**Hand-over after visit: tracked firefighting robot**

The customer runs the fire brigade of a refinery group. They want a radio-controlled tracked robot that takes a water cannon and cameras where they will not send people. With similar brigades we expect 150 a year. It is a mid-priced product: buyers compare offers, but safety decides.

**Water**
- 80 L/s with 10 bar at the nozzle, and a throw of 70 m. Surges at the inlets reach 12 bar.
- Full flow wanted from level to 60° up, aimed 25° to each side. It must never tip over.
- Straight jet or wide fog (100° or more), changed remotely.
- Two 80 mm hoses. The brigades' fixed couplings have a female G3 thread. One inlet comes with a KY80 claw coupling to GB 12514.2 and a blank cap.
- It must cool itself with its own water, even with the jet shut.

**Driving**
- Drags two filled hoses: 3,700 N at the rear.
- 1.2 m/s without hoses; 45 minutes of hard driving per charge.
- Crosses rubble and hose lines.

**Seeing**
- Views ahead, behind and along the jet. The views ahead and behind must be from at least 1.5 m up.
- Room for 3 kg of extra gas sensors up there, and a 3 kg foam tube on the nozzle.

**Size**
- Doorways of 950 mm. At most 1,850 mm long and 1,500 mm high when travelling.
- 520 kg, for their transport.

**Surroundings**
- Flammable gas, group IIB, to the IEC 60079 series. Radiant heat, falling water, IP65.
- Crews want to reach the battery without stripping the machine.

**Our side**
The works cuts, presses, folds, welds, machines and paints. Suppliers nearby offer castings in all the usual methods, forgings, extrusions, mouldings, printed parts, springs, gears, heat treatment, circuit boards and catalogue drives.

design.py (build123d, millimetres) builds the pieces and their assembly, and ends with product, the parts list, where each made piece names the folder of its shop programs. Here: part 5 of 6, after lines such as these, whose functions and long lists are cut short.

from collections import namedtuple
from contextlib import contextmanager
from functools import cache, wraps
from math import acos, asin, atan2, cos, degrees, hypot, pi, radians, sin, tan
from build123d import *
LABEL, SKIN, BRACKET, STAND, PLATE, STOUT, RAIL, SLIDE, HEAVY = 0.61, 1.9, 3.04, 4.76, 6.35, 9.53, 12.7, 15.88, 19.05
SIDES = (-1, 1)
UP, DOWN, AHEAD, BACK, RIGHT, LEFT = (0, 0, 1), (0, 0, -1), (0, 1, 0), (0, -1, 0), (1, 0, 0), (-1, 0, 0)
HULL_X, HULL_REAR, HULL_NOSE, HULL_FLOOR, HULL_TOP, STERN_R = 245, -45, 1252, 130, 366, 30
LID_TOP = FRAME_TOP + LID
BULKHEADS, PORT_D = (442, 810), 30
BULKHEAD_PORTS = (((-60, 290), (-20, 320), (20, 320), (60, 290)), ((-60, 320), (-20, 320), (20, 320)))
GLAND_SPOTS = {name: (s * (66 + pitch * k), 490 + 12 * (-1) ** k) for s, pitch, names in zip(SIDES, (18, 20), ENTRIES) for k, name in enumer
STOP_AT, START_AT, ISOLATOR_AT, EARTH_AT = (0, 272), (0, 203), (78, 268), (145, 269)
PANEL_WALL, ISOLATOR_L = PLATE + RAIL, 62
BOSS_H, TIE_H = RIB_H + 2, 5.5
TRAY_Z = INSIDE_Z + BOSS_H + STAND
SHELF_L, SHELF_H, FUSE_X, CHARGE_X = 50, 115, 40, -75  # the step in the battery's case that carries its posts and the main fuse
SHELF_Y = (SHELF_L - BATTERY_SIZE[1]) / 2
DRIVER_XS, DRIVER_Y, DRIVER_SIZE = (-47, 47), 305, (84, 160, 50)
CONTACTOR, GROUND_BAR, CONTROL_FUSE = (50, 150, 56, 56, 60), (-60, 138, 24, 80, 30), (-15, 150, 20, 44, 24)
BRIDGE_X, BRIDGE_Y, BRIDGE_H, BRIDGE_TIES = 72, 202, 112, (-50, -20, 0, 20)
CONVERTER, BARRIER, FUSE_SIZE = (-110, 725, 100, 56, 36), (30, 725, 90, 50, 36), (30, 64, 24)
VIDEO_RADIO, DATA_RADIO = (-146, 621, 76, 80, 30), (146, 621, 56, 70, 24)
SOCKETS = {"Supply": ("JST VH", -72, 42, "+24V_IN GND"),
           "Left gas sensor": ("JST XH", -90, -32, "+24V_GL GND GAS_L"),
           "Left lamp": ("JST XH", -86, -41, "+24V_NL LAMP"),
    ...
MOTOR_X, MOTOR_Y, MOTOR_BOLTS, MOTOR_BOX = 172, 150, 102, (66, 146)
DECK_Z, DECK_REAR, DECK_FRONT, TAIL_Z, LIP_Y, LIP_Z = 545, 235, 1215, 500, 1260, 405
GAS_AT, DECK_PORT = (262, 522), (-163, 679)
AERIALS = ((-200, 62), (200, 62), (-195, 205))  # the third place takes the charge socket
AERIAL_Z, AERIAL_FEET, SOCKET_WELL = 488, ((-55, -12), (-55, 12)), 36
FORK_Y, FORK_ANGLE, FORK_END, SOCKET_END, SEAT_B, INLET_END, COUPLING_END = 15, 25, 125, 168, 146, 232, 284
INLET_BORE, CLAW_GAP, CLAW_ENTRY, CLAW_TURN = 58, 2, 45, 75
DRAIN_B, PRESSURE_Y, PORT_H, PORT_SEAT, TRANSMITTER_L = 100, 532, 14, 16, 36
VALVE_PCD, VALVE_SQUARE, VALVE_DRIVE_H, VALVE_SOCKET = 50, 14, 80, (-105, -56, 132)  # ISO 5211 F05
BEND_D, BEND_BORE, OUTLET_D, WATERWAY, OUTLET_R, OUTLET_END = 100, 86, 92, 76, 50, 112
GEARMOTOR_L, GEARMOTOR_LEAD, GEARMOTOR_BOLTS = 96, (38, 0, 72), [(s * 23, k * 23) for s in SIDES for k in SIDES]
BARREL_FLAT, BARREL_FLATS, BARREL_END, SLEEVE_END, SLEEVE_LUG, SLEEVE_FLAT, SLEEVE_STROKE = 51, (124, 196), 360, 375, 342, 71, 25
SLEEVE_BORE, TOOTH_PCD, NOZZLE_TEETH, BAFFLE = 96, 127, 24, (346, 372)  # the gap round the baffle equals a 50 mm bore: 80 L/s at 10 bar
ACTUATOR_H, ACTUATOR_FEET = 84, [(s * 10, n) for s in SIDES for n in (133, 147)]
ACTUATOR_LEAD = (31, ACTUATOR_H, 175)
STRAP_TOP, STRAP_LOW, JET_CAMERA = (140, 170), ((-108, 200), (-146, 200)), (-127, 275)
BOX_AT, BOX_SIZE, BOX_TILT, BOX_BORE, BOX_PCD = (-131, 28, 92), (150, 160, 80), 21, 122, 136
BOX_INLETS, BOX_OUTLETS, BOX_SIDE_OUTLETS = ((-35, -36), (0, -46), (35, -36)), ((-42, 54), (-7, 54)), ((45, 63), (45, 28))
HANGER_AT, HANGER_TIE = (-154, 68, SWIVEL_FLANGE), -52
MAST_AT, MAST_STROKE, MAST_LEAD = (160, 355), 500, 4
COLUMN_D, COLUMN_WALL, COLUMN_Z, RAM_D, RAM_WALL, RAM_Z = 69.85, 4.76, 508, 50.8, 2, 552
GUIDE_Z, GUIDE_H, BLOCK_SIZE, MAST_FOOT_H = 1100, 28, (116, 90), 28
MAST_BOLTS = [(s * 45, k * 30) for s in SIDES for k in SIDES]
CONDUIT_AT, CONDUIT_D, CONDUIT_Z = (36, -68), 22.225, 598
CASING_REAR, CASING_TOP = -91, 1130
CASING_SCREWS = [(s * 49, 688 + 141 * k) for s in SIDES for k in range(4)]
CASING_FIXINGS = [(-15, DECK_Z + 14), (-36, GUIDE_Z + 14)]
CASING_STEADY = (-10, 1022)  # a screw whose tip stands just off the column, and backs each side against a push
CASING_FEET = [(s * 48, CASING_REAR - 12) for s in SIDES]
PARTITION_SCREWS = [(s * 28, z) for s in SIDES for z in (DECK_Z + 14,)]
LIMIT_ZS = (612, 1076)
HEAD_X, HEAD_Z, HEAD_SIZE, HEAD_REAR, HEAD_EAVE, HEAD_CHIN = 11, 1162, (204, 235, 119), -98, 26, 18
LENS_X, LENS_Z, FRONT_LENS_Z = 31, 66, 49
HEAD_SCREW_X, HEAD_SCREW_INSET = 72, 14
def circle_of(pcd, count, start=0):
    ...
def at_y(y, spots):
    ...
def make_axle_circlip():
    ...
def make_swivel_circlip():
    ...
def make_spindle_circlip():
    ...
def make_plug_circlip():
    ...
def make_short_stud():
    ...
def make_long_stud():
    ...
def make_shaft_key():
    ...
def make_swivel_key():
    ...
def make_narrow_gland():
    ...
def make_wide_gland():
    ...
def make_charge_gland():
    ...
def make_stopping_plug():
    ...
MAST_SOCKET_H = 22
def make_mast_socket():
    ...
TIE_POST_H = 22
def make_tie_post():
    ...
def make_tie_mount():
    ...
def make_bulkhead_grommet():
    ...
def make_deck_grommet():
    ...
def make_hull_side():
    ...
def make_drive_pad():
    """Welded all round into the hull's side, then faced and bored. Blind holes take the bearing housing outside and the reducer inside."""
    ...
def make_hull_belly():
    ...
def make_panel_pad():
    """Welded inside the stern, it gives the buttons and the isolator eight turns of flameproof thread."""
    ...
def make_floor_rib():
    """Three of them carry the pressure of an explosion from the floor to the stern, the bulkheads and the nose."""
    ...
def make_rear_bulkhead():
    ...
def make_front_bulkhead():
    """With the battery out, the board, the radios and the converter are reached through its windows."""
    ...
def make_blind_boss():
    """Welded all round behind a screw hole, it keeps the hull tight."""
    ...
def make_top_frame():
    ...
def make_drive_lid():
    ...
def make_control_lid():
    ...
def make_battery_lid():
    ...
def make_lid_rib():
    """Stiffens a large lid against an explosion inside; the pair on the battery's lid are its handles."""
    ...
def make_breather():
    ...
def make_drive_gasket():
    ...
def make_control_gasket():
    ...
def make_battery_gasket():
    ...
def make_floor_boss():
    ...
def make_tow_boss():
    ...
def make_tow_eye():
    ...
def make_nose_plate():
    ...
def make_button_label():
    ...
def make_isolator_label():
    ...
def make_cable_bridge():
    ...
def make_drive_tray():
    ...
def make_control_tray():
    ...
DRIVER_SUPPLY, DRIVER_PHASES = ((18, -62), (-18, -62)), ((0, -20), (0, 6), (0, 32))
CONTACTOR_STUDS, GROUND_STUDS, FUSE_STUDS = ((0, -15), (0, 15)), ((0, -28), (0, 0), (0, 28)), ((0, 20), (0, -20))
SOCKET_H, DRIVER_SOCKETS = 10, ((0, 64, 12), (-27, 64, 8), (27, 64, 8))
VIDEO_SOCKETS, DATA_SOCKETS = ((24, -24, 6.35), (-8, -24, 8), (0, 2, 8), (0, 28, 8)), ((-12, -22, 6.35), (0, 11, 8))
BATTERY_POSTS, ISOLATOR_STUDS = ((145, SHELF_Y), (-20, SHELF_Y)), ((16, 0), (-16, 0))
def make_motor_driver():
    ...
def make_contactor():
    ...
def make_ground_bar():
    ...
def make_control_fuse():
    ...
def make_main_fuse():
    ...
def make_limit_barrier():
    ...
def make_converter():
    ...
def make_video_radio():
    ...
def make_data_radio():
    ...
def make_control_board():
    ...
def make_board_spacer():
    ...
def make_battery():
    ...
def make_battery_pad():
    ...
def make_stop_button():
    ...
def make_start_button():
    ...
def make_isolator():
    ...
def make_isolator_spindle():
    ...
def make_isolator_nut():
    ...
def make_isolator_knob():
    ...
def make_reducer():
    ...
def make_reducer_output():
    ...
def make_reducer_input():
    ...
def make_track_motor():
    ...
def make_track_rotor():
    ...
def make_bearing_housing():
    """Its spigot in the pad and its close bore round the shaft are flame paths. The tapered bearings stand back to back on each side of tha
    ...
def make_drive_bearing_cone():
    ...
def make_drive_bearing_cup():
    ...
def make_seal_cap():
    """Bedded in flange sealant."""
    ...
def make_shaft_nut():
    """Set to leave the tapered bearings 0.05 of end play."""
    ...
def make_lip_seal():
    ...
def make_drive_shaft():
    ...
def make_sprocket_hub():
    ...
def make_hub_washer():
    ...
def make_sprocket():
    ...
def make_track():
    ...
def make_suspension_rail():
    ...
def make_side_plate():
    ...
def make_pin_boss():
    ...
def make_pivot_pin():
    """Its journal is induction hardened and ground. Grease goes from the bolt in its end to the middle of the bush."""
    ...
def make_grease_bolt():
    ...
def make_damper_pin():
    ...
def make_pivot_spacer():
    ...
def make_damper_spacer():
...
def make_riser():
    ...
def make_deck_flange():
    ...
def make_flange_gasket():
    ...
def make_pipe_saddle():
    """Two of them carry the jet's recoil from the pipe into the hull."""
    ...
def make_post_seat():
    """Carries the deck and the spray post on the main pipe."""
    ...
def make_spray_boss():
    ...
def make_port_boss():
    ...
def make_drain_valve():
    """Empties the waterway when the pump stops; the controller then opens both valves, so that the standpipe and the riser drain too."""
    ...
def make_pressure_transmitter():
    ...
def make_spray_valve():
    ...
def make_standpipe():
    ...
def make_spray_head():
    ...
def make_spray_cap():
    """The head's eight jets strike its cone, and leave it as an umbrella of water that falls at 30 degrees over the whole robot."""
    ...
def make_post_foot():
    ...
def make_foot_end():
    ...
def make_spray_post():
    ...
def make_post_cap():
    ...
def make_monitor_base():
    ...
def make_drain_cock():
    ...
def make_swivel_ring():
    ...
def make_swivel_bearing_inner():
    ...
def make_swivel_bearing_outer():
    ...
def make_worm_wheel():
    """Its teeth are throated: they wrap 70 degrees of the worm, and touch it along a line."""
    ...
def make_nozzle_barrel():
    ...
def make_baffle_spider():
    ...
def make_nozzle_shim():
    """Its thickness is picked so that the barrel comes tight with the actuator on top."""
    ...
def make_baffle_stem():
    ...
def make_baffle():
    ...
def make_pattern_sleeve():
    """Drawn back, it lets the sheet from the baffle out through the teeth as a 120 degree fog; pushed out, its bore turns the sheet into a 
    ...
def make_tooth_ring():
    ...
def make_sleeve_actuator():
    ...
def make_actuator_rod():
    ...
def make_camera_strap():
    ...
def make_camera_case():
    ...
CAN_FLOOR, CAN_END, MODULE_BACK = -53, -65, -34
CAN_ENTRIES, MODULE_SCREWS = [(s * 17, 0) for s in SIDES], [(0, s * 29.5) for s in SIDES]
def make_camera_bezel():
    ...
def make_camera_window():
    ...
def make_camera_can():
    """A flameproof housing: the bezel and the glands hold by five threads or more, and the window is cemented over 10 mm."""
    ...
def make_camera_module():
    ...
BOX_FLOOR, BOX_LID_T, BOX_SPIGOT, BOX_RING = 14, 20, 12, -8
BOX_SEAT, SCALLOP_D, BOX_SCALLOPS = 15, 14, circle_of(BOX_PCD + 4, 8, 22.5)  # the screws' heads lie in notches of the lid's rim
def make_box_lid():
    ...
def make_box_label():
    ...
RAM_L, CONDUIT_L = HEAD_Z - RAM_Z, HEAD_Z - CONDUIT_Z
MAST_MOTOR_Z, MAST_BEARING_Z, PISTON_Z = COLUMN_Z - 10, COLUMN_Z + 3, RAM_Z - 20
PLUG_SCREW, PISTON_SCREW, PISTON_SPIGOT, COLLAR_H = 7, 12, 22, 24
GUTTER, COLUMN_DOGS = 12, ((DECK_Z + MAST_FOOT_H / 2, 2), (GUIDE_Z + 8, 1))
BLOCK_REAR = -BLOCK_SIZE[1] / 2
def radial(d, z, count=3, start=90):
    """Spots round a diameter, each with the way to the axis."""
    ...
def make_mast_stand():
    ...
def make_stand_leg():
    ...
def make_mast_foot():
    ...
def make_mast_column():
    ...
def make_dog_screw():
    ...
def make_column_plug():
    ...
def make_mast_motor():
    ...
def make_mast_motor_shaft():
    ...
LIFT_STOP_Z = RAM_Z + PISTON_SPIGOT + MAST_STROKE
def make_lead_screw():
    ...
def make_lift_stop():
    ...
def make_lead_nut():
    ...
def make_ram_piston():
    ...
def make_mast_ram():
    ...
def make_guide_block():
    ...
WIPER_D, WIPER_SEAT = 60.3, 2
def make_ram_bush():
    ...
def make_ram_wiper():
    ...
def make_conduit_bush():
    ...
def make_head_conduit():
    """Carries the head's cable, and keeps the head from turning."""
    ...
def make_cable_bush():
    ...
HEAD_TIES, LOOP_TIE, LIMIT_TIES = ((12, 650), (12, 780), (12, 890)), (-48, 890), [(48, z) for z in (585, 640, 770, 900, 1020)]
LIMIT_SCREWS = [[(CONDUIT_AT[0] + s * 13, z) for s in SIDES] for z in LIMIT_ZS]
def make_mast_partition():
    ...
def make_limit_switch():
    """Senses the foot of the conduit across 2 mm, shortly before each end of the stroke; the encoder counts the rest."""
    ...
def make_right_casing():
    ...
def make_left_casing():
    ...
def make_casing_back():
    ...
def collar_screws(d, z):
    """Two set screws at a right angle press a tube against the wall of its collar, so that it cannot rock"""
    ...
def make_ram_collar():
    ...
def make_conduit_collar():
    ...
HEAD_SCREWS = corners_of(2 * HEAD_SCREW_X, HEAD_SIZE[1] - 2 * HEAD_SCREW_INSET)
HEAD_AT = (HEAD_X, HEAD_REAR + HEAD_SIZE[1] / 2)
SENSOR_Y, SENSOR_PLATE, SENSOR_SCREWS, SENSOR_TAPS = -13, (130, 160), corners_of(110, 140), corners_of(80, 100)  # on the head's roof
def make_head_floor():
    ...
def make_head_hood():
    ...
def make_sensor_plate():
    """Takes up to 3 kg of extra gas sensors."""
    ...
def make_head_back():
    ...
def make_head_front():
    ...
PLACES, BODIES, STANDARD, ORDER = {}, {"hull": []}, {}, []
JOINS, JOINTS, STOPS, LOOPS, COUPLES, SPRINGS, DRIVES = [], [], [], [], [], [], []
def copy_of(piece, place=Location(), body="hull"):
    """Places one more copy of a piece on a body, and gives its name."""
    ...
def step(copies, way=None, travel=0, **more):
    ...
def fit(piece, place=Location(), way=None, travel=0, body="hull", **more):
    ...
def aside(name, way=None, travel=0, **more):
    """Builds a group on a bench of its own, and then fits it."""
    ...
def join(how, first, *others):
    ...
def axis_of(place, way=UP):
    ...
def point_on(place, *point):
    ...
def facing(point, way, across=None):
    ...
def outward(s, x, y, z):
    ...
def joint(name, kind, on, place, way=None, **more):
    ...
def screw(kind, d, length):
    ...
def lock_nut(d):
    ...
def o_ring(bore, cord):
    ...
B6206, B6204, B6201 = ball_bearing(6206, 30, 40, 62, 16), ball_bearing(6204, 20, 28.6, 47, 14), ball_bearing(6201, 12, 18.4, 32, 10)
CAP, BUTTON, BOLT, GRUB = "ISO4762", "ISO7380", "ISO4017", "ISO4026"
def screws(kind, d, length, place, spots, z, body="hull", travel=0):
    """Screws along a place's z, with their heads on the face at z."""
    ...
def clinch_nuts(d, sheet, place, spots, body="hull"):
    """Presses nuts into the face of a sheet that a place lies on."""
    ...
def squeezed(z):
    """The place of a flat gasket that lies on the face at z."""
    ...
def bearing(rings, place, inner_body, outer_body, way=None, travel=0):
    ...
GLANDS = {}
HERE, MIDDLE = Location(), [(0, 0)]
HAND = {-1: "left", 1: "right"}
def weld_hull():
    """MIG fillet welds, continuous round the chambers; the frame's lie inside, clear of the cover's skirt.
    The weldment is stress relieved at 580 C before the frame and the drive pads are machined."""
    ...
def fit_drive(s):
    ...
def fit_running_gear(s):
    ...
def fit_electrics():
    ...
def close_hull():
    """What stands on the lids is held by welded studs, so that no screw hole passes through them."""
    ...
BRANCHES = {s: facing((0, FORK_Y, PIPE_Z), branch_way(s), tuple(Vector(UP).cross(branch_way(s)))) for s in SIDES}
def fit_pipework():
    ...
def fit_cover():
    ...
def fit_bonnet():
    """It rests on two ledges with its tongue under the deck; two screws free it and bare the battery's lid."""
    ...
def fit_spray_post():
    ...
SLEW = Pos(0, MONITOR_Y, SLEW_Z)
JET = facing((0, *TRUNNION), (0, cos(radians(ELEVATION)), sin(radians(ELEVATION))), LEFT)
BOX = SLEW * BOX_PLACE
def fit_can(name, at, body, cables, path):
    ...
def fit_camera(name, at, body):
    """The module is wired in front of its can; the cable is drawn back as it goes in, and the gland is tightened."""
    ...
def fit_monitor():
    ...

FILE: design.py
def fit_nozzle():
    along, up = axis_of(JET), axis_of(JET, AHEAD)
    sleeve = joint("pattern", "slide", "elevation", JET, range=(0, SLEEVE_STROKE))
    fit(o_ring(87, 3), JET * Pos(0, 0, OUTLET_END - 25), along, 35, "elevation")
    with aside("nozzle", along, 50):
        fit(make_nozzle_barrel, JET, body="elevation")
        with aside("baffle stem", axis_of(JET, DOWN), 315):
            fit(make_baffle_spider, JET * Pos(0, 0, OUTLET_END + LABEL), body="elevation")
            fit(make_baffle_stem, JET, along, 25, "elevation")
        fit(make_nozzle_shim, JET * Pos(0, 0, OUTLET_END), axis_of(JET, DOWN), 40, "elevation")
    fit(make_baffle, JET, along, 50, "elevation")
    fit(lock_nut(12), JET * Pos(0, 0, BAFFLE[1]), along, 25, "elevation")
    fit(o_ring(90, 3), JET * Pos(0, 0, 300), along, 70, "elevation")
    fit(make_pattern_sleeve, JET, along, 170, sleeve)
    fit(make_tooth_ring, JET * Pos(0, 0, SLEEVE_END - 7), along, 20, sleeve)
    screws(BUTTON, 3, 10, JET, circle_of(TOOTH_PCD, 4, 45), SLEEVE_END - 7 + STAND, sleeve)
    machine = step([copy_of(make_sleeve_actuator, JET, "elevation"), copy_of(make_actuator_rod, JET, sleeve)], up, 40)
    top = JET * facing((0, 0, 0), AHEAD, LEFT)
    screws(CAP, 4, 12, top, ACTUATOR_FEET, BARREL_FLAT + 5, "elevation")
    screws(CAP, 6, 30, top, [(0, SLEEVE_LUG)], SLEEVE_FLAT + 21, sleeve)
    DRIVES.append({"joint": sleeve, "by": machine, "rated": 500, "peak": 800, "speed": 6})
    flanks = {s: JET * facing((s * (BARREL_FLAT + BRACKET), 0, 0), (s, 0, 0), AHEAD) for s in SIDES}
    with aside("jet camera mount", path=[axis_of(JET, (0, -80, 0)), axis_of(JET, (0, 0, 130))]):
        case = fit(make_camera_case, JET * Pos(0, *JET_CAMERA), body="elevation")
        for s, flank in flanks.items():
            clinch_nuts(4, case, flank * Pos(0, 0, -BRACKET - SKIN) * Rot(X=180), [(y, -s * n) for y, n in STRAP_LOW], "elevation")
        fit_can("jet", JET * Pos(0, *JET_CAMERA), "elevation", (None, "Jet camera can"), [(0, 0, -100)])
        for s, flank in flanks.items():
            fit(make_camera_strap, JET * Pos(s * (BARREL_FLAT + BRACKET / 2), 0, 0), axis_of(flank), 20, "elevation")
            screws(BUTTON, 4, 8, flank, [(y, s * n) for y, n in STRAP_LOW], 0, "elevation")
    for s, flank in flanks.items():
        screws(BUTTON, 4, 10, flank, [(0, s * n) for n in STRAP_TOP], 0, "elevation")
    fit_camera("jet", JET * Pos(0, *JET_CAMERA), "elevation")


MAST = Pos(*MAST_AT)
HEAD = MAST * Pos(*HEAD_AT, HEAD_Z)
HEAD_ENDS = [HEAD * Rot(Z=turn) * Pos(0, -HEAD_SIZE[1] / 2) for turn in (0, 180)]
HEAD_CAMERAS = [end * facing(lens, BACK, RIGHT) for end, lens in zip(HEAD_ENDS, ((LENS_X, 0, LENS_Z), (0, 0, FRONT_LENS_Z)))]


def radial_screws(piece, place, spots, body="hull", travel=15):
    for spot, way in spots:
        at = place * facing(spot, -Vector(way))
        fit(piece, at, axis_of(at), travel, body)


def fit_mast():
    lift = joint("lift", "slide", "hull", MAST * Pos(0, 0, GUIDE_Z), range=(0, MAST_STROKE))
    spindle = joint("lift screw", "hinge", "hull", MAST * Pos(0, 0, MAST_BEARING_Z))
    motor, column, ram = MAST * Pos(0, 0, MAST_MOTOR_Z) * Rot(Y=180), MAST * Pos(0, 0, COLUMN_Z), MAST * Pos(0, 0, RAM_Z)
    wall = MAST * facing((0, BLOCK_REAR - SKIN, 0), BACK, RIGHT)
    with aside("lift", UP, 170):
        fit(make_mast_column, column)
        fit(make_mast_foot, MAST * Pos(0, 0, DECK_Z), DOWN, 80)
        radial_screws(make_dog_screw, MAST, radial(COLUMN_D, *COLUMN_DOGS[0]))
        with aside("lift drive", DOWN, 680):
            plug = fit(make_column_plug, column)
            inner, _ = bearing(B6201, MAST * Pos(0, 0, MAST_BEARING_Z), spindle, "hull", UP, 20)
            join("snap", fit(make_plug_circlip, MAST * Pos(0, 0, MAST_BEARING_Z + 10), UP, 20), plug)
            lead = fit(make_lead_screw, MAST * Pos(0, 0, MAST_MOTOR_Z) * Rot(Z=180), UP, 40, spindle)
            join("press", inner, lead)
            join("snap", fit(make_spindle_circlip, MAST * Pos(0, 0, MAST_BEARING_Z - 1), DOWN, 20, spindle), lead)
            machine = step([copy_of(make_mast_motor, motor), copy_of(make_mast_motor_shaft, motor, spindle)], DOWN, 40)
            screws(CAP, 4, 12, motor, GEARMOTOR_BOLTS, 5)
            with aside("piston", UP, 570):
                piston = fit(make_ram_piston, ram, body=lift)
                runner = fit(make_lead_nut, MAST * Pos(0, 0, PISTON_Z), DOWN, 35, lift)
            STOPS.append({"joint": lift, "at": MAST_STROKE, "between": [piston, fit(make_lift_stop, MAST * Pos(0, 0, LIFT_STOP_Z), UP, 20, spindle)]})
            screws(CAP, 6, 12, MAST, MIDDLE, LIFT_STOP_Z + BRACKET, spindle)
            fit(make_mast_ram, ram, UP, 570, lift)
            radial_screws(screw(BUTTON, 4, 10), ram, radial(RAM_D, PISTON_SCREW), lift)
        radial_screws(screw(BUTTON, 4, 12), column, radial(COLUMN_D, PLUG_SCREW))
        with aside("guide", UP, 80):
            block = fit(make_guide_block, MAST * Pos(0, 0, GUIDE_Z))
            for make, spot in ((make_ram_bush, (0, 0)), (make_conduit_bush, CONDUIT_AT)):
                join("snap", fit(make, MAST * Pos(*spot, GUIDE_Z + GUIDE_H), UP, 40), block)
            join("press", fit(make_ram_wiper, MAST * Pos(0, 0, GUIDE_Z + GUIDE_H + WIPER_SEAT), UP, 20), "Ram bush-1")
        radial_screws(make_dog_screw, MAST, radial(COLUMN_D, *COLUMN_DOGS[1]))
        with aside("partition", BACK, 60):
            front = MAST * facing((0, BLOCK_REAR, 0), AHEAD, LEFT)
            clinch_nuts(3, fit(make_mast_partition, MAST), front, [(-x, z) for x, z in sum(LIMIT_SCREWS, [])])
            fit(make_tie_post, wall * Pos(*LOOP_TIE), BACK, 20)
            screws(BUTTON, 4, 10, front, [(-LOOP_TIE[0], LOOP_TIE[1])], 0)
        screws(BUTTON, 4, 8, wall, PARTITION_SCREWS, 0)
        screws(BUTTON, 4, 8, MAST * facing((0, BLOCK_REAR - 14, GUIDE_Z), DOWN, RIGHT), [(-40, 0), (-5, 0)], SKIN)
        for z, spots in zip(LIMIT_ZS, LIMIT_SCREWS):
            fit(make_limit_switch, wall * Pos(CONDUIT_AT[0], z), BACK, 20)
            screws(BUTTON, 3, 8, wall, spots, 3)
    for x, y in MAST_BOLTS:
        fit(screw(BOLT, 8, 40), MAST * Pos(x, y, DECK_Z + MAST_FOOT_H), path=[(0, 0, 43), (2 * x, 0, 0)])
    conduit = MAST * Pos(*CONDUIT_AT, CONDUIT_Z)
    with aside("conduit", UP, 550):
        pipe = fit(make_head_conduit, conduit, body=lift)
        join("press", fit(make_cable_bush, conduit, DOWN, 20, lift), pipe)
        join("press", fit(make_cable_bush, conduit * Pos(0, 0, CONDUIT_L - 40), UP, 50, lift), pipe)
    with aside("head floor", UP, 40):  # welded on two mandrels, and trued until they are parallel within 0.2 at the conduit's foot
        floor = fit(make_head_floor, MAST * Pos(0, 0, HEAD_Z), body=lift)
        for make, spot in ((make_ram_collar, (0, 0)), (make_conduit_collar, CONDUIT_AT)):
            join("weld", fit(make, MAST * Pos(*spot, HEAD_Z), DOWN, 20, lift), floor)
    for d, spot in ((RAM_D, (0, 0)), (CONDUIT_D, CONDUIT_AT)):
        radial_screws(screw(GRUB, 6, 8), MAST * Pos(*spot), collar_screws(d + 16, HEAD_Z), lift)
    COUPLES.append({"follows": spindle, "drive": lift, "ratio": -360 / MAST_LEAD, "between": [lead, runner], "unit": True})
    DRIVES.append({"joint": lift, "by": machine, "rated": 500, "peak": 850, "speed": 20})
    with aside("head", UP, 40):
        hood = fit(make_head_hood, HEAD, body=lift)
        clinch_nuts(4, hood, HEAD * Pos(0, SENSOR_Y, HEAD_SIZE[2] - SKIN) * Rot(Y=180), SENSOR_SCREWS, lift)
        for make, end in zip((make_head_back, make_head_front), HEAD_ENDS):
            with aside(make.piece.lower(), axis_of(end, BACK), 40):
                plate = join("weld", fit(make, end, body=lift), hood)
                clinch_nuts(4, plate, end * Pos(0, 0, BRACKET + SKIN), [(s * HEAD_SCREW_X, HEAD_SCREW_INSET) for s in SIDES], lift)
        for name, camera, cables in zip(("rear", "front"), HEAD_CAMERAS, (("Camera loop", "Rear camera"), ("Front camera", None))):
            fit_can(name, camera, lift, cables, [(0, 0, -25), (0, -120, 0)])
        for name, camera in zip(("rear", "front"), HEAD_CAMERAS):
            fit_camera(name, camera, lift)
    screws(BUTTON, 4, 8, HEAD * Rot(Y=180), HEAD_SCREWS, 0, lift)
    roof = HEAD * Pos(0, SENSOR_Y, HEAD_SIZE[2])
    fit(make_sensor_plate, roof, UP, 20, lift)
    screws(BUTTON, 4, 12, roof, SENSOR_SCREWS, PLATE, lift)

def fit_casing():
    for s, make in zip(SIDES, (make_left_casing, make_right_casing)):
        with aside(make.piece.lower(), (s, 0, 0), 25):
            wall = fit(make, MAST)
            clinch_nuts(4, wall, MAST * outward(s, BLOCK_SIZE[0] / 2, *CASING_STEADY) * Rot(X=180), MIDDLE)
            clinch_nuts(4, wall, MAST * facing((0, CASING_REAR + SKIN, 0), AHEAD, LEFT), [(-x, z) for x, z in CASING_SCREWS if x * s > 0])
        step([copy_of(screw(BUTTON, 4, 8), MAST * outward(s, BLOCK_SIZE[0] / 2 + SKIN, *spot)) for spot in CASING_FIXINGS], (s, 0, 0), 12)
        screws(BUTTON, 4, 25, MAST * outward(s, BLOCK_SIZE[0] / 2, *CASING_STEADY), MIDDLE, SKIN)
    fit(make_casing_back, MAST, BACK, 40)
    screws(BUTTON, 4, 6, MAST * facing((0, CASING_REAR, 0), BACK, RIGHT), CASING_SCREWS, SKIN)
    screws(CAP, 5, 10, MAST, CASING_FEET, DECK_Z + SKIN)


def fit_last_covers():
    top = BOX * Pos(0, 0, BOX_SIZE[2])
    with aside("box lid", axis_of(BOX), 30):
        lid = fit(make_box_lid, top, body="slew")
        fit(o_ring(117, 3), top * Pos(0, 0, BOX_RING), axis_of(BOX, DOWN), 15, "slew")
    screws(CAP, 5, 25, top, circle_of(BOX_PCD, 8, 22.5), BOX_SEAT, "slew")
    join("glue", fit(make_box_label, top * Pos(0, 0, BOX_LID_T), axis_of(BOX), 20, "slew"), lid)
    for make, spot in zip((make_video_aerial, make_data_aerial, make_charge_cap), AERIALS):
        fit(make, Pos(*spot, AERIAL_Z + 48), UP, 15)
    at, out = BRANCHES[1], axis_of(BRANCHES[1])
    with aside("hose coupling", out, 40):
        coupling = fit(make_hose_coupling, at)
        join("press", fit(make_coupling_guard, at * Pos(0, 0, INLET_END - 21), axis_of(at, DOWN), 30), coupling)
        fit(make_coupling_gasket, at * squeezed(INLET_END), axis_of(at, DOWN), 30)
        join("press", fit(make_claw_seal, at * Pos(0, 0, COUPLING_END - 7), out, 30), coupling)
    mate = at * Pos(0, 0, COUPLING_END + CLAW_GAP) * Rot(Z=CLAW_ENTRY + CLAW_TURN) * Rot(X=180)
    with aside("coupling cap", out, 30, turn={"at": tuple(mate.position), "axis": out, "angle": -CLAW_TURN}):
        cap = fit(make_coupling_cap, mate)
        join("press", fit(make_claw_seal, mate * Pos(0, 0, -7), axis_of(mate), 30), cap)
        fit(make_tether_knob, at * Pos(0, 0, COUPLING_END + CLAW_GAP + CAP_FLOOR), out, 40)


weld_hull()
for side in SIDES:
    fit_drive(side)
for side in SIDES:
    fit_running_gear(side)
for stage in (fit_electrics, close_hull, fit_pipework, fit_cover, fit_mast, fit_casing, fit_spray_post, fit_monitor, fit_nozzle, fit_bonnet, fit_last_covers):
    stage()


# ---------------------------------------------------------------- Wiring

HARNESSES = []
Stop = namedtuple("Stop", "kind key words")  # an end or a hold of a harness


def place_of(copy):
    piece, number = copy.rsplit("-", 1)
    return PLACES[piece][int(number) - 1]


def terminal(copy, by, at, out, key=None, row=None, **more):
    """A wire's end on a bought unit; at and out are in the unit's own coordinates."""
    place = place_of(copy)
    words = {"on": copy, "by": by, "at": point_on(place, *at), "out": axis_of(place, out)} | ({"row": axis_of(place, row)} if row else {})
    return Stop("ends", key or copy, words | more)


def lug(copy, stud, z, out, size=8, row=UP, **more):
    return terminal(copy, f"ring M{size}", (*stud, z), out, row=row, **more)


def plug(copy, by, socket, unit, **more):
    return terminal(copy, by, (*socket[:2], unit[-1] + SOCKET_H), UP, row=RIGHT, keyed="coded inserts", fitted_in_place=True, **more)


def header(name):
    return Stop("ends", name, {"board": "Control board-1", "ref": f"J{list(SOCKETS).index(name) + 1}", "keyed": "marked sleeves", "fitted_in_place": True})


def inline(name, by, at, out):
    """The two halves of the plug pair at which a unit's own lead joins its harness."""
    words = {"by": by, "at": at, "row": RIGHT, "keyed": "marked sleeves", "after": "@lift"}
    return (Stop("ends", "socket", words | {"out": out, "mates": f"{name} lead.plug"}), Stop("ends", "plug", words | {"out": tuple(-Vector(out)), "mates": f"{name}.socket"}))


def gland(name, **more):
    place = place_of(copy := GLANDS[name])
    return Stop("holds", copy, {"by": copy, "at": point_on(place, 0, 0, 10), "along": axis_of(place)} | more)


def tie(copy, at, along, key=None, **more):
    return Stop("holds", key or copy, {"tie": copy, "at": at, "along": along} | more)


def lid_tie(number, d=6):
    return tie(copy := f"Tie mount-{number}", point_on(place_of(copy), 0, 0, TIE_H + d / 2), AHEAD, after=copy)


def bridge_tie(number, d):
    return tie("Cable bridge-1", (BRIDGE_TIES[number], BRIDGE_Y, TRAY_Z + BRIDGE_H + d / 2), AHEAD)


def mast_ties(spots):
    return [tie("Mast partition-1", point_on(MAST, x, BLOCK_REAR - SKIN - 3, z), UP, f"tie {k + 1}", after="@lift") for k, (x, z) in enumerate(spots)]


def fork(key, at, along):
    return Stop("holds", key, {"at": at, "along": along})


def under(name, z=330):
    """A point below a cable's entry in the frame."""
    return (*GLAND_SPOTS[name], z)


def port(bulkhead, number):
    x, z = BULKHEAD_PORTS[bulkhead][number]
    return (x, BULKHEADS[bulkhead] + STAND / 2, z)


def harness(name, *runs, wires=(), cables=(), after="@battery"):
    """Each run lists its ends and holds, with the points between them that it is led along, and may end with its cover."""
    entry = {"name": name, "after": after, "ends": {}, "holds": {}, "runs": [], "wires": list(wires), "cables": list(cables)}
    lengths = iter(FREE_LENGTHS.get(name, ()))
    for run in runs:
        via = []
        for item, following in zip(run, [*run[1:], ""]):
            if isinstance(item, Stop):
                entry[item.kind][item.key] = item.words
                via += [item.key] + ([] if isinstance(following, str) else [next(lengths, 0)])
            elif not isinstance(item, str):
                via.append(item)
        entry["runs"].append({"via": via, "cover": run[-1]} if isinstance(run[-1], str) else via)
    HARNESSES.append(entry)


IN_TURN, M8_PINS = range(1, 13), (1, 3, 4)  # supply, 0 V and signal to IEC 60947-5-2; a 3-pole M8 has no contact 2
M8_CAN_PINS, M8_NAMUR_PINS = (1, 4, 3), (1, 2)  # high, low and 0 V; plus and minus
CORE_COLOURS = "brown blue black white grey pink yellow green red violet orange turquoise".split()
AMPS = {"SLEW_1": 2.2, "SLEW_2": 2.2, "ELEV_1": 2.2, "ELEV_2": 2.2, "LIFT_1": 2.2, "LIFT_2": 2.2, "JET_1": 0.9, "JET_2": 0.9, "+24V": 0.9, "GND": 0.9,
        "+12V": 0.2, "+5V": 0.4, "LAMP": 0.3, "VALVE": 0.4, "STOP": 0.4, "COIL": 0.3, "BRAKE+": 0.9, "BRAKE-": 0.9, "CHARGE+": 10, "CHARGE-": 10}


def nets_of(socket):
    return SOCKETS[socket][-1].split()


def amps_of(net):
    return AMPS.get(net) or AMPS.get(net.split("_")[0], 0.02)


def cable(kind, first, last, nets, pins=(IN_TURN, IN_TURN), **more):
    cores = [[net, str(a), str(b), colour, amps_of(net)] for net, a, b, colour in zip(nets, *pins, CORE_COLOURS)]
    return {"kind": kind, "from": first.key, "to": last.key} | ({"cores": cores} if cores else {}) | more


def wire(net, first, first_pin, last, last_pin, size, amps=None):
    return [net, f"{first.key}.{first_pin}", f"{last.key}.{last_pin}", size, amps or amps_of(net)]


def tails(first, nets, last, pins, last_pins=IN_TURN):
    return [wire(nets[a - 1], first, a, last, b, f"0.25 mm2 {CORE_COLOURS[a - 1]} flex") for a, b in zip(pins, last_pins)]


def lead(name, net, size, amps, *run):
    harness(name, run, wires=[wire(net, run[0], 1, run[-1], 1, f"{size} silicone", amps)])


def link(name, kind, nets, *run, after="@battery", **more):
    harness(name, run, cables=[cable(kind, run[0], [item for item in run if isinstance(item, Stop)][-1], nets, **more)], after=after)


def wire_power():
    fuse, relay, bar = FUSE_SIZE[2], CONTACTOR[-1], GROUND_BAR[-1]
    top = SHELF_H + fuse
    lead("Battery plus", "BAT+", "35 mm2 red", 112, lug("Battery-1", BATTERY_POSTS[0], top, LEFT), lug("Main fuse-1", FUSE_STUDS[0], fuse, AHEAD))
    lead("Fused plus", "FUSED", "35 mm2 red", 112, lug("Main fuse-1", FUSE_STUDS[1], fuse, RIGHT), port(1, 2), port(0, 2), bridge_tie(3, 11),
         (70, 105, 328), (94, 45, 330), lug("Isolator-1", ISOLATOR_STUDS[0], -ISOLATOR_L, AHEAD, row=DOWN))
    lead("Switched plus", "+48V", "35 mm2 red", 112, lug("Isolator-1", ISOLATOR_STUDS[1], -ISOLATOR_L, AHEAD, row=DOWN), (56, 45, 330), (48, 72, 285),
         lug("Contactor-1", CONTACTOR_STUDS[0], relay, BACK))
    lead("Battery minus", "0V", "35 mm2 black", 112, lug("Battery-1", BATTERY_POSTS[1], top, BACK), port(1, 1), port(0, 1), bridge_tie(1, 11), (-55, 145, 308), (-98, 138, 260),
         lug("Ground bar-1", GROUND_STUDS[1], bar, LEFT))
    feeds = {-1: ((-1, 1, 0), [(0, 197, 260)], 2, AHEAD, [(-57, 203, 233)]), 1: (AHEAD, [], 0, RIGHT, [(-8, 118, 230), (6, 160, 232), (8, 200, 236)])}
    for k, s in enumerate(SIDES):
        driver, hand, (way, plus, stud, back, minus) = f"Motor driver-{k + 1}", HAND[s].capitalize(), feeds[s]
        lead(f"{hand} driver plus", "DRIVE+", "16 mm2 red", 53, lug("Contactor-1", CONTACTOR_STUDS[1], relay + 3 * (1 - k), way), *plus, lug(driver, DRIVER_SUPPLY[0], DRIVER_SIZE[2], BACK, 6))
        lead(f"{hand} driver minus", "0V", "16 mm2 black", 53, lug("Ground bar-1", GROUND_STUDS[stud], bar, back), *minus, lug(driver, DRIVER_SUPPLY[1], DRIVER_SIZE[2], BACK, 6))
    blades = [terminal("Control fuse-1", "spade 6.3", (0, y, CONTROL_FUSE[-1]), UP) for y in (-10, 10)]
    lead("Control feed", "+48V", "2.5 mm2 red", 5.5, lug("Contactor-1", CONTACTOR_STUDS[0], relay + 3, LEFT), (0, 138, 255), blades[0])
    inlet, outlet = (terminal("Converter-1", "pluggable 5.08 2", (x, 0, CONVERTER[-1]), UP, row=RIGHT, keyed="coding pins") for x in (-30, 30))
    ground, branch = lug("Ground bar-1", GROUND_STUDS[2], bar + 3, RIGHT), fork("fork", (-35, 165, 278), DOWN)
    harness("Converter inlet", (inlet, (-125, 700, 300), (-70, 580, 318), port(0, 0), bridge_tie(0, 6), (-42, 172, 301), branch, "ties"), (branch, blades[1]), (branch, (-32, 166, 243), ground),
            wires=[wire("+48V_C", blades[1], 1, inlet, 1, "1.5 mm2 red flex", 5.5), wire("0V", ground, 1, inlet, 2, "1.5 mm2 black flex", 5.5)])
    supply = header("Supply")
    harness("Board supply", (outlet, (-78, 690, 273), supply, "twisted"),
            wires=[wire(net, outlet, k + 1, supply, k + 1, f"AWG16 {colour} silicone", 9) for k, (net, colour) in enumerate(zip(nets_of("Supply"), ("red", "black")))])
    lead("Static drain", "EARTH", "0.75 mm2 grey", 0.01, terminal("Button screw M6x16-1", "ring M6", (0, 0, 0), BACK, row=UP),
         Stop("ends", "tip", {"by": "open", "at": (EARTH_AT[0], HULL_REAR - 4, 95), "out": UP}))
    link("Charge", "2x1.5 cable", ["CHARGE+", "CHARGE-"], terminal("Battery-1", "XT60", (CHARGE_X, SHELF_Y + SHELF_L / 2, top), BACK, row=RIGHT, fitted_in_place=True), port(1, 0), (-150, 640, 335),
         (-192, 505, 322), gland("Charge"), (-191, 450, 452), (-190, 330, 408), (-195, 235, 402), terminal("Charge socket-1", "M12 power 2", (0, 0, -SOCKET_NECK), DOWN, row=RIGHT, after="@deck socket 3"), d=6.3)
    panel, nets, branch = header("Panel"), nets_of("Panel"), fork("fork", (10, 100, 300), BACK)
    stop, start = (terminal(f"{name} button-1", "screw", (0, 0, -45), DOWN, row=RIGHT, pitch=8) for name in ("Stop", "Start"))
    coil = terminal("Contactor-1", "lead", (-20, -22, relay), UP, row=RIGHT, pitch=3)
    harness("Panel", (panel, (35, 550, 262), port(0, 3), (10, 330, 305), bridge_tie(2, 5), branch, "braid"), (branch, stop), (branch, (0, 45, 225), start), (branch, (25, 95, 278), coil),
            wires=tails(panel, nets, stop, (1, 2)) + tails(panel, nets, coil, (3, 4)) + tails(panel, nets, start, (5, 6)))


def wire_side(k, s):
    hand, driver, motor = HAND[s].capitalize(), f"Motor driver-{k + 1}", f"Track motor-{k + 1}"
    for n, (phase, colour) in enumerate(zip("UVW", ("yellow", "green", "blue"))):
        y = DRIVER_Y + DRIVER_PHASES[n][1]
        lead(f"{hand} phase {phase}", f"{phase}{k + 1}", f"16 mm2 {colour}", 58, terminal(motor, "lead", (-s * 24, -72, MOTOR_BOX[0] + 18 + 22 * n), (-s, 0, 0)),
             (s * 104, y - 32, 302), (s * 86, y - 4, 262), lug(driver, DRIVER_PHASES[n], DRIVER_SIZE[2], (s, 0, 0), 6))
    link(f"{hand} encoder and brake", "12x0.14 screened cable", [f"{net}_{k + 1}" for net in "ENC+ ENC- A B Z HALL_U HALL_V HALL_W HEAT+ HEAT- BRAKE+ BRAKE-".split()],
         terminal(motor, "lead", (0, -72, MOTOR_BOX[1]), UP), (s * 150, 355, 325), (s * 85, 369, 342), plug(driver, "M12 12", DRIVER_SOCKETS[0], DRIVER_SIZE))
    name = f"{hand} driver"
    link(name, "3x0.22 twisted CAN cable", nets_of(name), header(name), (s * 20, 545, 255), (s * 55, 480, 283), (s * 68, 395, 308), plug(driver, "M8 3", DRIVER_SOCKETS[k + 1], DRIVER_SIZE),
         pins=(IN_TURN, M8_CAN_PINS))
    name = f"{hand} gas sensor"
    link(name, "3x0.25 cable", nets_of(name), header(name), (s * 125, 555, 252), under(name, 310), gland(name), (s * 228, 455, 448), (s * 232, 400, 414), (s * 222, 310, 420),
         (s * 180, 264, 480), terminal(f"Gas sensor-{k + 1}", "M8 4", (0, 0, -14), DOWN, row=RIGHT, after="@cover", keyed="marked sleeves"), pins=(IN_TURN, M8_PINS))
    names, first, branch = (f"{hand} lamp", ("Microphone", "Obstacle sensor")[k]), lid_tie(k + 3, 8), fork("fork", (s * 76, 1115, 412), (0, 0.8, 0.6))
    units = (terminal(f"Head lamp-{k + 1}", "M8 3", (0, 0, -34), DOWN, row=RIGHT, after="@bonnet"),
             terminal(f"{names[1]}-1", "M8 4", (0, 0, -30), DOWN, row=RIGHT, after="@bonnet", keyed="marked sleeves"))
    loop = [(s * x, y, LID_TOP + 5) for x, y in ((162, 1150), (132, 1100), (132, 980), (104, 935), (76, 980), (76, 1070))]  # lets the bonnet come right off before it is unplugged
    harness(f"{hand} nose", *[(header(name), (s * 105, 550, 268 + 12 * n), under(name), gland(name), (GLAND_SPOTS[name][0], 535, 448), first) for n, name in enumerate(names)],
            (first, (s * 189, 800, LID_TOP + 35), lid_tie(k + 6, 8), lid_tie(k + 8, 8), *loop, branch, "ties"), *[(branch, unit) for unit in units],
            cables=[cable(f"{len(nets_of(name))}x0.25 cable", header(name), unit, nets_of(name), (IN_TURN, M8_PINS)) for name, unit in zip(names, units)])
    radio, sockets, unit, pins = (("Video radio", VIDEO_SOCKETS, VIDEO_RADIO, M8_PINS), ("Data radio", DATA_SOCKETS, DATA_RADIO, (*M8_PINS, 2)))[k]
    nets = nets_of(radio)
    link(radio, f"{len(nets)}x0.25 cable", nets, header(radio), (s * 115, 638, 300), plug(f"{radio}-1", f"M8 {len(nets)}", sockets[-1], unit), pins=(IN_TURN, pins))
    name = f"{hand} aerial"
    link(name, "coax RG58", (), plug(f"{radio}-1", "SMA", sockets[0], unit), (s * 105, 560, 300), (s * 70, 509, 335), gland(name), (s * 66, 474, 440), (s * 68, 440, 424), lid_tie(k + 1),
         (s * 85, 190, 415), (s * 170, 150, 425), (s * 200, 90, 425), terminal(f"Aerial socket-{k + 1}", "SMA", (0, 0, -SOCKET_NECK), DOWN, after=f"@deck socket {k + 1}"), d=5)


def camera_terminals(number, entry):
    return terminal(f"Camera module-{number}", "spring", (*CAN_ENTRIES[entry], MODULE_BACK), DOWN, row=AHEAD, pitch=2.5)


def wire_mast():
    name = "Spray valve"
    link(name, "2x0.34 cable", nets_of(name), header(name), (-45, 550, 258), under(name), gland(name), (-78, 478, 490), (-12, 484, 524),
         terminal("Spray valve-1", "M8 3", (0, 62, 38), AHEAD, row=RIGHT, after="Spray valve-1"), pins=(IN_TURN, M8_PINS))
    name = "Main valve"
    link(name, "3x0.25 cable", nets_of(name), header(name), (-50, 560, 275), under(name), gland(name), (-105, 485, 498), (-125, 420, 508),
         terminal("Valve actuator-1", "M8 4", VALVE_SOCKET, RIGHT, row=UP, after="@pipework", keyed="marked sleeves"), pins=(IN_TURN, M8_PINS))
    name = "Pressure"
    link(name, "3x0.25 cable", nets_of(name), header(name), (100, 595, 280), (161, 487, 330), gland(name), (168, 495, 448), (150, 530, 452),
         terminal("Pressure transmitter-1", "M8 4", (0, 0, TRANSMITTER_L), UP, row=RIGHT, after="Pressure transmitter-1", keyed="marked sleeves"), pins=(IN_TURN, M8_PINS))
    name, kind = "Mast motor", "6x0.34 cable"
    link(name, kind, nets_of(name), header(name), (72, 545, 262), under(name), terminal(GLANDS[name], "lead", (0, 0, -12), DOWN))
    link(f"{name} lead", kind, nets_of(name), terminal(GLANDS[name], "M17 6", (0, 0, MAST_SOCKET_H), UP, row=RIGHT), (85, 450, 488), (84, 385, 435),
         terminal("Mast motor-1", "lead", GEARMOTOR_LEAD, RIGHT), after="@lift")
    name, top = "Limit barrier", BARRIER[-1]
    link(name, "4x0.25 cable", nets_of(name), header(name), (40, 685, 275), terminal("Limit barrier-1", "pluggable 3.81 4", (-30, 0, top), UP, row=RIGHT))
    first, *others = mast_ties(LIMIT_TIES)
    for k, (name, route) in enumerate((("Lower limit", ()), ("Upper limit", [first, (215, 303, LIMIT_ZS[0]), *others]))):
        x, kind, nets = 200 + 16 * k, "2x0.25 blue cable", [f"NAMUR{k + 1}{pole}" for pole in "+-"]
        socket, pigtail = inline(name, "M8 4", (x, 385, 416), AHEAD)
        link(name, kind, nets, terminal("Limit barrier-1", "pluggable 3.81 2", (30, 24 * k - 12, top), UP, row=RIGHT, keyed="coding pins", fitted_in_place=True), (75 + 10 * k, 680, 310),
             (120 + 20 * k, 490 + 30 * k, 325 + 10 * k), gland(name), (150 + 25 * k, 465, 445), socket, pins=(IN_TURN, M8_NAMUR_PINS))
        link(f"{name} lead", kind, nets, pigtail, (x, 325, 430), (x - 8, 298, 500), *route, terminal(f"Limit switch-{k + 1}", "lead", (0, -7, 5), BACK),
             after="@lift", pins=(M8_NAMUR_PINS, IN_TURN))
    name, nets = "Head cameras", "+12V GND REAR +12V GND FRONT".split()
    bushes = [Stop("holds", copy, {"by": copy, "at": point_on(place_of(copy), 0, 0, 7), "along": UP, "after": "@conduit"}) for copy in ("Cable bush-1", "Cable bush-2")]
    x, y = MAST_AT[0], MAST_AT[1] + CONDUIT_AT[1]
    loop = tie("Tie post-1", point_on(place_of("Tie post-1"), 0, 0, TIE_POST_H + 2.8), UP, after="@lift")
    wrap = Stop("holds", "wrap", {"by": "tape", "on": "Mast motor-1", "at": point_on(MAST, -17, -23.5, 465), "along": (0.8, -0.6, 0), "after": "@lift"})  # glass-cloth tape round the motor
    link(name, "6x0.14 screened robot cable", nets, plug("Video radio-1", "M8 6", VIDEO_SOCKETS[2], VIDEO_RADIO), (-110, 612, 298), (50, 580, 298), (102, 508, 332), gland(name),
         (98, 470, 495), (92, 400, 485), wrap, (178, 298, 510), *mast_ties(HEAD_TIES), (x - 18, y + 7, 930), loop, (x - 49, y - 6, 780), (x - 49, y - 8, 600), (x - 7, y - 6, 553),
         *bushes, (x + 46, y + 28, HEAD_Z + 16), (x + 80, y + 80, HEAD_Z + 20), (x + 78, y + 104, HEAD_Z + 50), gland("Rear camera", after="@head"), camera_terminals(1, 1), d=5.2)
    spare = [point_on(MAST, u, v, HEAD_Z + z) for u, v, z in ((18, 40, 66), (-2, 47, 63), (-29, 20, 58), (-2, -7, 52), (18, 0, 49))]  # a turn that lets either module come out
    link("Front camera", "3x0.14 screened cable", nets[3:], camera_terminals(1, 0), gland("Camera loop", after="@head"), *spare, gland("Front camera", after="@head"),
         camera_terminals(2, 0), after="@front can")


def cuff(name):
    """Where flexible conduit begins, just outside a gland."""
    place = place_of(GLANDS[name])
    return fork(f"{name} cuff", point_on(place, 0, 0, 37), axis_of(place))


def conduit(name, kind, nets, first, *route, beyond=()):
    """A cable that leaves the junction box by a gland, and goes on in flexible conduit."""
    runs = [(first, gland(name), cuff(name)), (cuff(name), *route, "white conduit 8")] + [(route[-1], *beyond)] * bool(beyond)
    harness(name, *runs, cables=[cable(kind, first, (*route, *beyond)[-1], nets)], after="@jet camera mount")


def wire_monitor():
    late, block = "@junction box", "Terminal block-1"
    sources = (header("Monitor motors"), header("Monitor feedback"), plug("Video radio-1", "M8 3", VIDEO_SOCKETS[1], VIDEO_RADIO))
    kinds = ("6x0.34 white robot cable", "7x0.14 white robot cable", "3x0.14 white screened robot cable")
    nets = (nets_of("Monitor motors"), nets_of("Monitor feedback"), "+12V GND JET_VIDEO".split())
    inlets = [terminal(block, "spring", (x, -5, 54), BACK, f"inlet {k + 1}", RIGHT, pitch=3, after=late) for k, (x, _) in enumerate(BOX_INLETS)]
    x, y = DECK_PORT
    below, above = lid_tie(5, 11), tie("Cable hanger-1", point_on(SLEW * Pos(HANGER_AT), 0, -5.5, HANGER_TIE), UP, after=late)
    spare = [(x, y - 2, 460), (x, y, DECK_Z), (x - 6, y + 12, 640), (x + 18, y + 16, 705), (x + 50, y + 6, 660), (x + 44, y - 6, 600), (x + 8, y - 16, 588), (x - 16, y - 12, 640)]
    names, pins = ("Monitor motors", "Monitor feedback", "Jet video"), [(first, IN_TURN) for first in (IN_TURN, IN_TURN, M8_PINS)]
    harness("Monitor", *[(source, (-135 + 18 * k, 535, 282), under(name, 335), gland(name), (-160 + 14 * k, 535, 452), below) for k, (source, name) in enumerate(zip(sources, names))], (below, *spare, above, "ties"),
            *[(above, gland(f"Box inlet {k + 1}", after=late), inlet) for k, inlet in enumerate(inlets)], cables=[cable(*each) for each in zip(kinds, sources, inlets, nets, pins)])
    routes = ([(25, 705, 945), (70, 650, 952), (125, 598, 890)], [(40, 725, 905), (88, 790, 950), (91, 870, 955)])
    for k, (name, axis) in enumerate((("Slew motor", "SLEW"), ("Elevation motor", "ELEV"))):
        conduit(name, "6x0.34 white cable", [f"{axis}_1", f"{axis}_2", "+5V_MON", "GND", f"{axis}_A", f"{axis}_B"], terminal(block, "spring", (16, *BOX_SIDE_OUTLETS[k]), RIGHT, row=AHEAD, pitch=3),
                *routes[k], terminal(f"Swivel motor-{k + 1}", "lead", GEARMOTOR_LEAD, RIGHT))
    outlets = [terminal(block, "spring", spot, AHEAD, row=RIGHT, pitch=3.5) for spot in at_y(15, BOX_OUTLETS)]
    conduit("Jet camera", kinds[2], nets[2], outlets[0], (-185, 850, 930), (-175, 910, 840), (-90, 930, 750), cuff("Jet camera can"),
            beyond=(gland("Jet camera can", after="@jet bezel"), camera_terminals(3, 1)))
    conduit("Sleeve actuator", "5x0.25 white robot cable", "JET_1 JET_2 +5V_MON GND JET_POT".split(), outlets[1], (-165, 850, 965), (-170, 940, 950), (-110, 980, 925),
            terminal("Sleeve actuator-1", "lead", ACTUATOR_LEAD, RIGHT))


# Free lengths between the ends and holds of each harness, run by run
FREE_LENGTHS = {
    "Battery plus": [63], "Fused plus": [695, 245], "Switched plus": [220], "Battery minus": [695, 190], "Left driver plus": [102], "Left driver minus": [63],
    "Right driver plus": [62], "Right driver minus": [185], "Control feed": [75], "Converter inlet": [610, 61, 56, 62], "Board supply": [130], "Static drain": [164],
    "Charge": [525, 355], "Panel": [440, 110, 110, 150, 75], "Left phase U": [145], "Left phase V": [145], "Left phase W": [145], "Left encoder and brake": [215],
    "Left driver": [270], "Left gas sensor": [305, 375], "Left nose": [275, 250, 265, 250, 200, 220, 510, 125, 135], "Video radio": [160], "Left aerial": [215, 250, 335],
    "Right phase U": [145], "Right phase V": [145], "Right phase W": [145], "Right encoder and brake": [215], "Right driver": [270], "Right gas sensor": [300, 390],
    "Right nose": [305, 270, 260, 250, 200, 220, 510, 125, 135], "Data radio": [165], "Right aerial": [225, 255, 335], "Spray valve": [240, 218], "Main valve": [240, 245],
    "Pressure": [268, 125], "Mast motor": [210], "Mast motor lead": [190], "Limit barrier": [160], "Lower limit": [345, 150], "Lower limit lead": [225],
    "Upper limit": [355, 155], "Upper limit lead": [205, 58, 132, 132, 122, 53], "Head cameras": [400, 268, 222, 132, 112, 125, 435, 530, 350, 39], "Front camera": [39, 260, 39],
    "Monitor": [245, 205, 240, 190, 235, 210, 715, 115, 84, 120, 90, 130, 80], "Slew motor": [67, 27, 332], "Elevation motor": [67, 27, 277],
    "Jet camera": [73, 27, 437, 27, 39], "Sleeve actuator": [73, 27, 342],
}

wire_power()
for number, side in enumerate(SIDES):
    wire_side(number, side)
wire_mast()
wire_monitor()


def copies(piece):
    """All copies of a made or bought piece, or of a standard part by its name."""
    make, sizes = STANDARD.get(piece, (piece, ()))
    shape = make(*sizes)
    return [shape.moved(place) for place in PLACES[getattr(piece, "piece", piece)]]


if __name__ == "__main__":
    assembly = Compound(children=[
        *copies(make_hull_belly),  # Hull belly
        *copies(make_floor_rib),  # Floor rib
        *copies(make_floor_boss),  # Floor boss
        *copies(make_blind_boss),  # Blind boss
        *copies(make_panel_pad),  # Panel pad
        *copies(make_rear_bulkhead),  # Rear bulkhead
        *copies(make_front_bulkhead),  # Front bulkhead
        *copies(make_hull_side),  # Hull side
        *copies(make_top_frame),  # Top frame
        *copies(make_drive_pad),  # Drive pad
        *copies(make_suspension_rail),  # Suspension rail
        *copies(make_jack_lug),  # Jack lug
        *copies(make_slide_guide),  # Slide guide
        *copies(make_pin_boss),  # Pin boss
        *copies(make_tow_boss),  # Tow boss
        *copies(make_tow_eye),  # Tow eye
        *copies(make_bulkhead_grommet),  # Bulkhead grommet
        *copies(make_wide_gland),  # Wide gland
        *copies(make_narrow_gland),  # Narrow gland
        *copies(make_charge_gland),  # Charge gland
        *copies(make_mast_socket),  # Mast socket
        *copies(make_reducer),  # Reducer
        *copies(make_reducer_output),  # Reducer output
        *copies(make_reducer_input),  # Reducer input
        *copies(make_track_motor),  # Track motor
        *copies(make_track_rotor),  # Track rotor
        *copies("Cap screw M8x25"),  # Cap screw M8x25
        *copies("Cap screw M10x120"),  # Cap screw M10x120
        *copies("O ring 100x3"),  # O ring 100x3
        *copies(make_bearing_housing),  # Bearing housing
        *copies(make_drive_shaft),  # Drive shaft
        *copies(make_drive_bearing_cone),  # Drive bearing cone
        *copies(make_drive_bearing_cup),  # Drive bearing cup
        *copies(make_shaft_nut),  # Shaft nut
        *copies(make_seal_cap),  # Seal cap
        *copies(make_lip_seal),  # Lip seal
        *copies("Cap screw M6x22"),  # Cap screw M6x22
        *copies(make_shaft_key),  # Shaft key
        *copies("Cap screw M10x25"),  # Cap screw M10x25
        *copies(make_sprocket_hub),  # Sprocket hub
        *copies(make_sprocket),  # Sprocket
        *copies(make_hub_washer),  # Hub washer
        *copies("Bolt M12x30"),  # Bolt M12x30
        *copies(make_pivot_pin),  # Pivot pin
        *copies(make_damper_pin),  # Damper pin
        *copies(make_idler_slide),  # Idler slide
        *copies(make_idler_stub),  # Idler stub
        *copies("Washer M12"),  # Washer M12
        *copies("Nut M10"),  # Nut M10
        *copies("Bolt M10x100"),  # Bolt M10x100
        *copies(make_idler),  # Idler
        *copies("Bearing 6206 inner"),  # Bearing 6206 inner
        *copies("Bearing 6206 outer"),  # Bearing 6206 outer
        *copies("Bearing 6204 inner"),  # Bearing 6204 inner
        *copies("Bearing 6204 outer"),  # Bearing 6204 outer
        *copies(make_axle_circlip),  # Axle circlip
        *copies(make_wheel_cap),  # Wheel cap
        *copies("Button screw M4x16"),  # Button screw M4x16
        *copies(make_roller_stub),  # Roller stub
        *copies(make_return_roller),  # Return roller
        *copies(make_roller_axle),  # Roller axle
        *copies(make_roller_cap),  # Roller cap
        *copies(make_swing_arm),  # Swing arm
        *copies(make_wheel_axle),  # Wheel axle
        *copies(make_arm_bush),  # Arm bush
        *copies(make_pivot_seal),  # Pivot seal
        *copies(make_foot_bush),  # Foot bush
        *copies(make_end_damper_rod),  # End damper rod
        *copies(make_end_damper_body),  # End damper body
        *copies(make_end_spring),  # End spring
        *copies(make_spring_seat),  # Spring seat
        *copies(make_clevis_screw),  # Clevis screw
        *copies(make_road_wheel),  # Road wheel
        *copies(make_wheel_bearing_inner),  # Wheel bearing inner
        *copies(make_wheel_bearing_outer),  # Wheel bearing outer
        *copies(make_damper_rod),  # Damper rod
        *copies(make_damper_body),  # Damper body
        *copies(make_coil_spring),  # Coil spring
        *copies(make_track),  # Track
        *copies(make_pivot_spacer),  # Pivot spacer
        *copies(make_damper_spacer),  # Damper spacer
        *copies(make_side_plate),  # Side plate
        *copies(make_grease_bolt),  # Grease bolt

        *copies("Cap screw M8x20"),  # Cap screw M8x20
        *copies(make_isolator),  # Isolator
        *copies(make_isolator_spindle),  # Isolator spindle
        *copies(make_isolator_nut),  # Isolator nut
        *copies(make_isolator_knob),  # Isolator knob
        *copies(make_stop_button),  # Stop button
        *copies(make_start_button),  # Start button
        *copies(make_button_label),  # Button label
        *copies(make_isolator_label),  # Isolator label
        *copies("Button screw M6x16"),  # Button screw M6x16
        *copies(make_drive_tray),  # Drive tray
        *copies(make_motor_driver),  # Motor driver
        *copies("Cap screw M4x8"),  # Cap screw M4x8
        *copies(make_control_fuse),  # Control fuse
        *copies(make_ground_bar),  # Ground bar
        *copies(make_contactor),  # Contactor
        *copies(make_cable_bridge),  # Cable bridge
        *copies(make_control_tray),  # Control tray
        *copies(make_board_spacer),  # Board spacer
        *copies(make_control_board),  # Control board
        *copies("Cap screw M3x6"),  # Cap screw M3x6
        *copies(make_converter),  # Converter
        *copies(make_limit_barrier),  # Limit barrier
        *copies(make_video_radio),  # Video radio
        *copies(make_data_radio),  # Data radio
        *copies("Cap screw M6x16"),  # Cap screw M6x16
        *copies(make_battery_pad),  # Battery pad
        *copies(make_battery),  # Battery
        *copies(make_main_fuse),  # Main fuse
        *copies(make_drive_lid),  # Drive lid
        *copies(make_lid_rib),  # Lid rib
        *copies(make_long_stud),  # Long stud
        *copies(make_short_stud),  # Short stud
        *copies(make_tie_mount),  # Tie mount
        *copies(make_drive_gasket),  # Drive gasket
        *copies("Cap screw M8x18"),  # Cap screw M8x18
        *copies(make_control_lid),  # Control lid
        *copies(make_control_gasket),  # Control gasket
        *copies(make_battery_lid),  # Battery lid
        *copies(make_battery_gasket),  # Battery gasket
        *copies(make_breather),  # Breather
        *copies(make_nose_plate),  # Nose plate
        *copies(make_aerial_bracket),  # Aerial bracket
        *copies(make_aerial_socket),  # Aerial socket
        *copies("Thin nut M12"),  # Thin nut M12
        *copies("Washer M8"),  # Washer M8
        *copies("Lock nut M8"),  # Lock nut M8
        *copies(make_charge_socket),  # Charge socket
        *copies(make_main_pipe),  # Main pipe
        *copies(make_main_valve),  # Main valve
        *copies(make_valve_disc),  # Valve disc
        *copies(make_pipe_spool),  # Pipe spool
        *copies(make_main_elbow),  # Main elbow
        *copies(make_riser),  # Riser
        *copies(make_spray_boss),  # Spray boss
        *copies(make_inlet_fork),  # Inlet fork
        *copies(make_inlet_socket),  # Inlet socket
        *copies(make_port_boss),  # Port boss
        *copies(make_pipe_saddle),  # Pipe saddle
        *copies(make_post_seat),  # Post seat
        *copies(make_valve_actuator),  # Valve actuator
        *copies(make_valve_actuator_output),  # Valve actuator output
        *copies("Cap screw M6x90"),  # Cap screw M6x90
        *copies(make_flap_spacer),  # Flap spacer
        *copies(make_check_flap),  # Check flap
        *copies(make_flap_facing),  # Flap facing
        *copies("Flap pin"),  # Flap pin
        *copies(make_inlet_end),  # Inlet end
        *copies("O ring 81x3"),  # O ring 81x3
        *copies(make_drain_valve),  # Drain valve
        *copies(make_pressure_transmitter),  # Pressure transmitter
        *copies(make_spray_valve),  # Spray valve
        *copies(make_mast_stand),  # Mast stand
        *copies(make_stand_leg),  # Stand leg
        *copies(make_cover_deck),  # Cover deck
        *copies("Clinch nut M4"),  # Clinch nut M4
        *copies(make_cover_back),  # Cover back
        *copies(make_cover_side),  # Cover side
        *copies(make_bonnet_ledge),  # Bonnet ledge
        *copies(make_cover_tunnel),  # Cover tunnel
        *copies(make_rating_plate),  # Rating plate
        *copies("Rivet"),  # Rivet
        *copies(make_deck_grommet),  # Deck grommet
        *copies(make_gas_sensor),  # Gas sensor
        *copies(make_sensor_nut),  # Sensor nut
        *copies(make_sensor_cap),  # Sensor cap
        *copies("Bolt M6x10"),  # Bolt M6x10
        *copies(make_mast_column),  # Mast column
        *copies(make_mast_foot),  # Mast foot
        *copies(make_dog_screw),  # Dog screw
        *copies(make_column_plug),  # Column plug
        *copies("Bearing 6201 inner"),  # Bearing 6201 inner
        *copies("Bearing 6201 outer"),  # Bearing 6201 outer
        *copies(make_plug_circlip),  # Plug circlip
        *copies(make_lead_screw),  # Lead screw
        *copies(make_spindle_circlip),  # Spindle circlip
        *copies(make_mast_motor),  # Mast motor
        *copies(make_mast_motor_shaft),  # Mast motor shaft
        *copies("Cap screw M4x12"),  # Cap screw M4x12
        *copies(make_ram_piston),  # Ram piston
        *copies(make_lead_nut),  # Lead nut
        *copies(make_lift_stop),  # Lift stop
        *copies("Cap screw M6x12"),  # Cap screw M6x12
        *copies(make_mast_ram),  # Mast ram
        *copies("Button screw M4x10"),  # Button screw M4x10
        *copies("Button screw M4x12"),  # Button screw M4x12
        *copies(make_guide_block),  # Guide block
        *copies(make_ram_bush),  # Ram bush
        *copies(make_conduit_bush),  # Conduit bush
        *copies(make_ram_wiper),  # Ram wiper
        *copies(make_mast_partition),  # Mast partition
        *copies("Clinch nut M3"),  # Clinch nut M3
        *copies(make_tie_post),  # Tie post
        *copies("Button screw M4x8"),  # Button screw M4x8
        *copies(make_limit_switch),  # Limit switch
        *copies("Button screw M3x8"),  # Button screw M3x8
        *copies("Bolt M8x40"),  # Bolt M8x40
        *copies(make_head_conduit),  # Head conduit
        *copies(make_cable_bush),  # Cable bush
        *copies(make_head_floor),  # Head floor
        *copies(make_ram_collar),  # Ram collar
        *copies(make_conduit_collar),  # Conduit collar
        *copies("Set screw M6x8"),  # Set screw M6x8
        *copies(make_head_hood),  # Head hood
        *copies(make_head_back),  # Head back
        *copies(make_head_front),  # Head front
        *copies(make_camera_can),  # Camera can
        *copies(make_stopping_plug),  # Stopping plug
        *copies(make_camera_module),  # Camera module
        *copies("Cap screw M3x8"),  # Cap screw M3x8
        *copies(make_camera_bezel),  # Camera bezel
        *copies(make_camera_window),  # Camera window
        *copies("O ring 69x2"),  # O ring 69x2
        *copies(make_sensor_plate),  # Sensor plate
        *copies(make_left_casing),  # Left casing
        *copies("Button screw M4x25"),  # Button screw M4x25
        *copies(make_right_casing),  # Right casing
        *copies(make_casing_back),  # Casing back
        *copies("Button screw M4x6"),  # Button screw M4x6
        *copies("Cap screw M5x10"),  # Cap screw M5x10
        *copies(make_standpipe),  # Standpipe
        *copies(make_post_foot),  # Post foot
        *copies(make_foot_end),  # Foot end
        *copies(make_spray_post),  # Spray post
        *copies(make_post_cap),  # Post cap
        *copies(make_spray_head),  # Spray head
        *copies(make_spray_cap),  # Spray cap
        *copies("O ring 105x3"),  # O ring 105x3
        *copies(make_deck_flange),  # Deck flange
        *copies("Set screw M8x12"),  # Set screw M8x12
        *copies(make_flange_gasket),  # Flange gasket
        *copies(make_monitor_base),  # Monitor base
        *copies("Nut M16"),  # Nut M16
        *copies("Bolt M16x55"),  # Bolt M16x55
        *copies(make_drain_cock),  # Drain cock
        *copies(make_swivel_ring),  # Swivel ring
        *copies(make_swivel_bearing_inner),  # Swivel bearing inner
        *copies(make_swivel_bearing_outer),  # Swivel bearing outer
        *copies(make_swivel_key),  # Swivel key
        *copies(make_worm_wheel),  # Worm wheel
        *copies(make_swivel_circlip),  # Swivel circlip
        *copies("O ring 85x3"),  # O ring 85x3
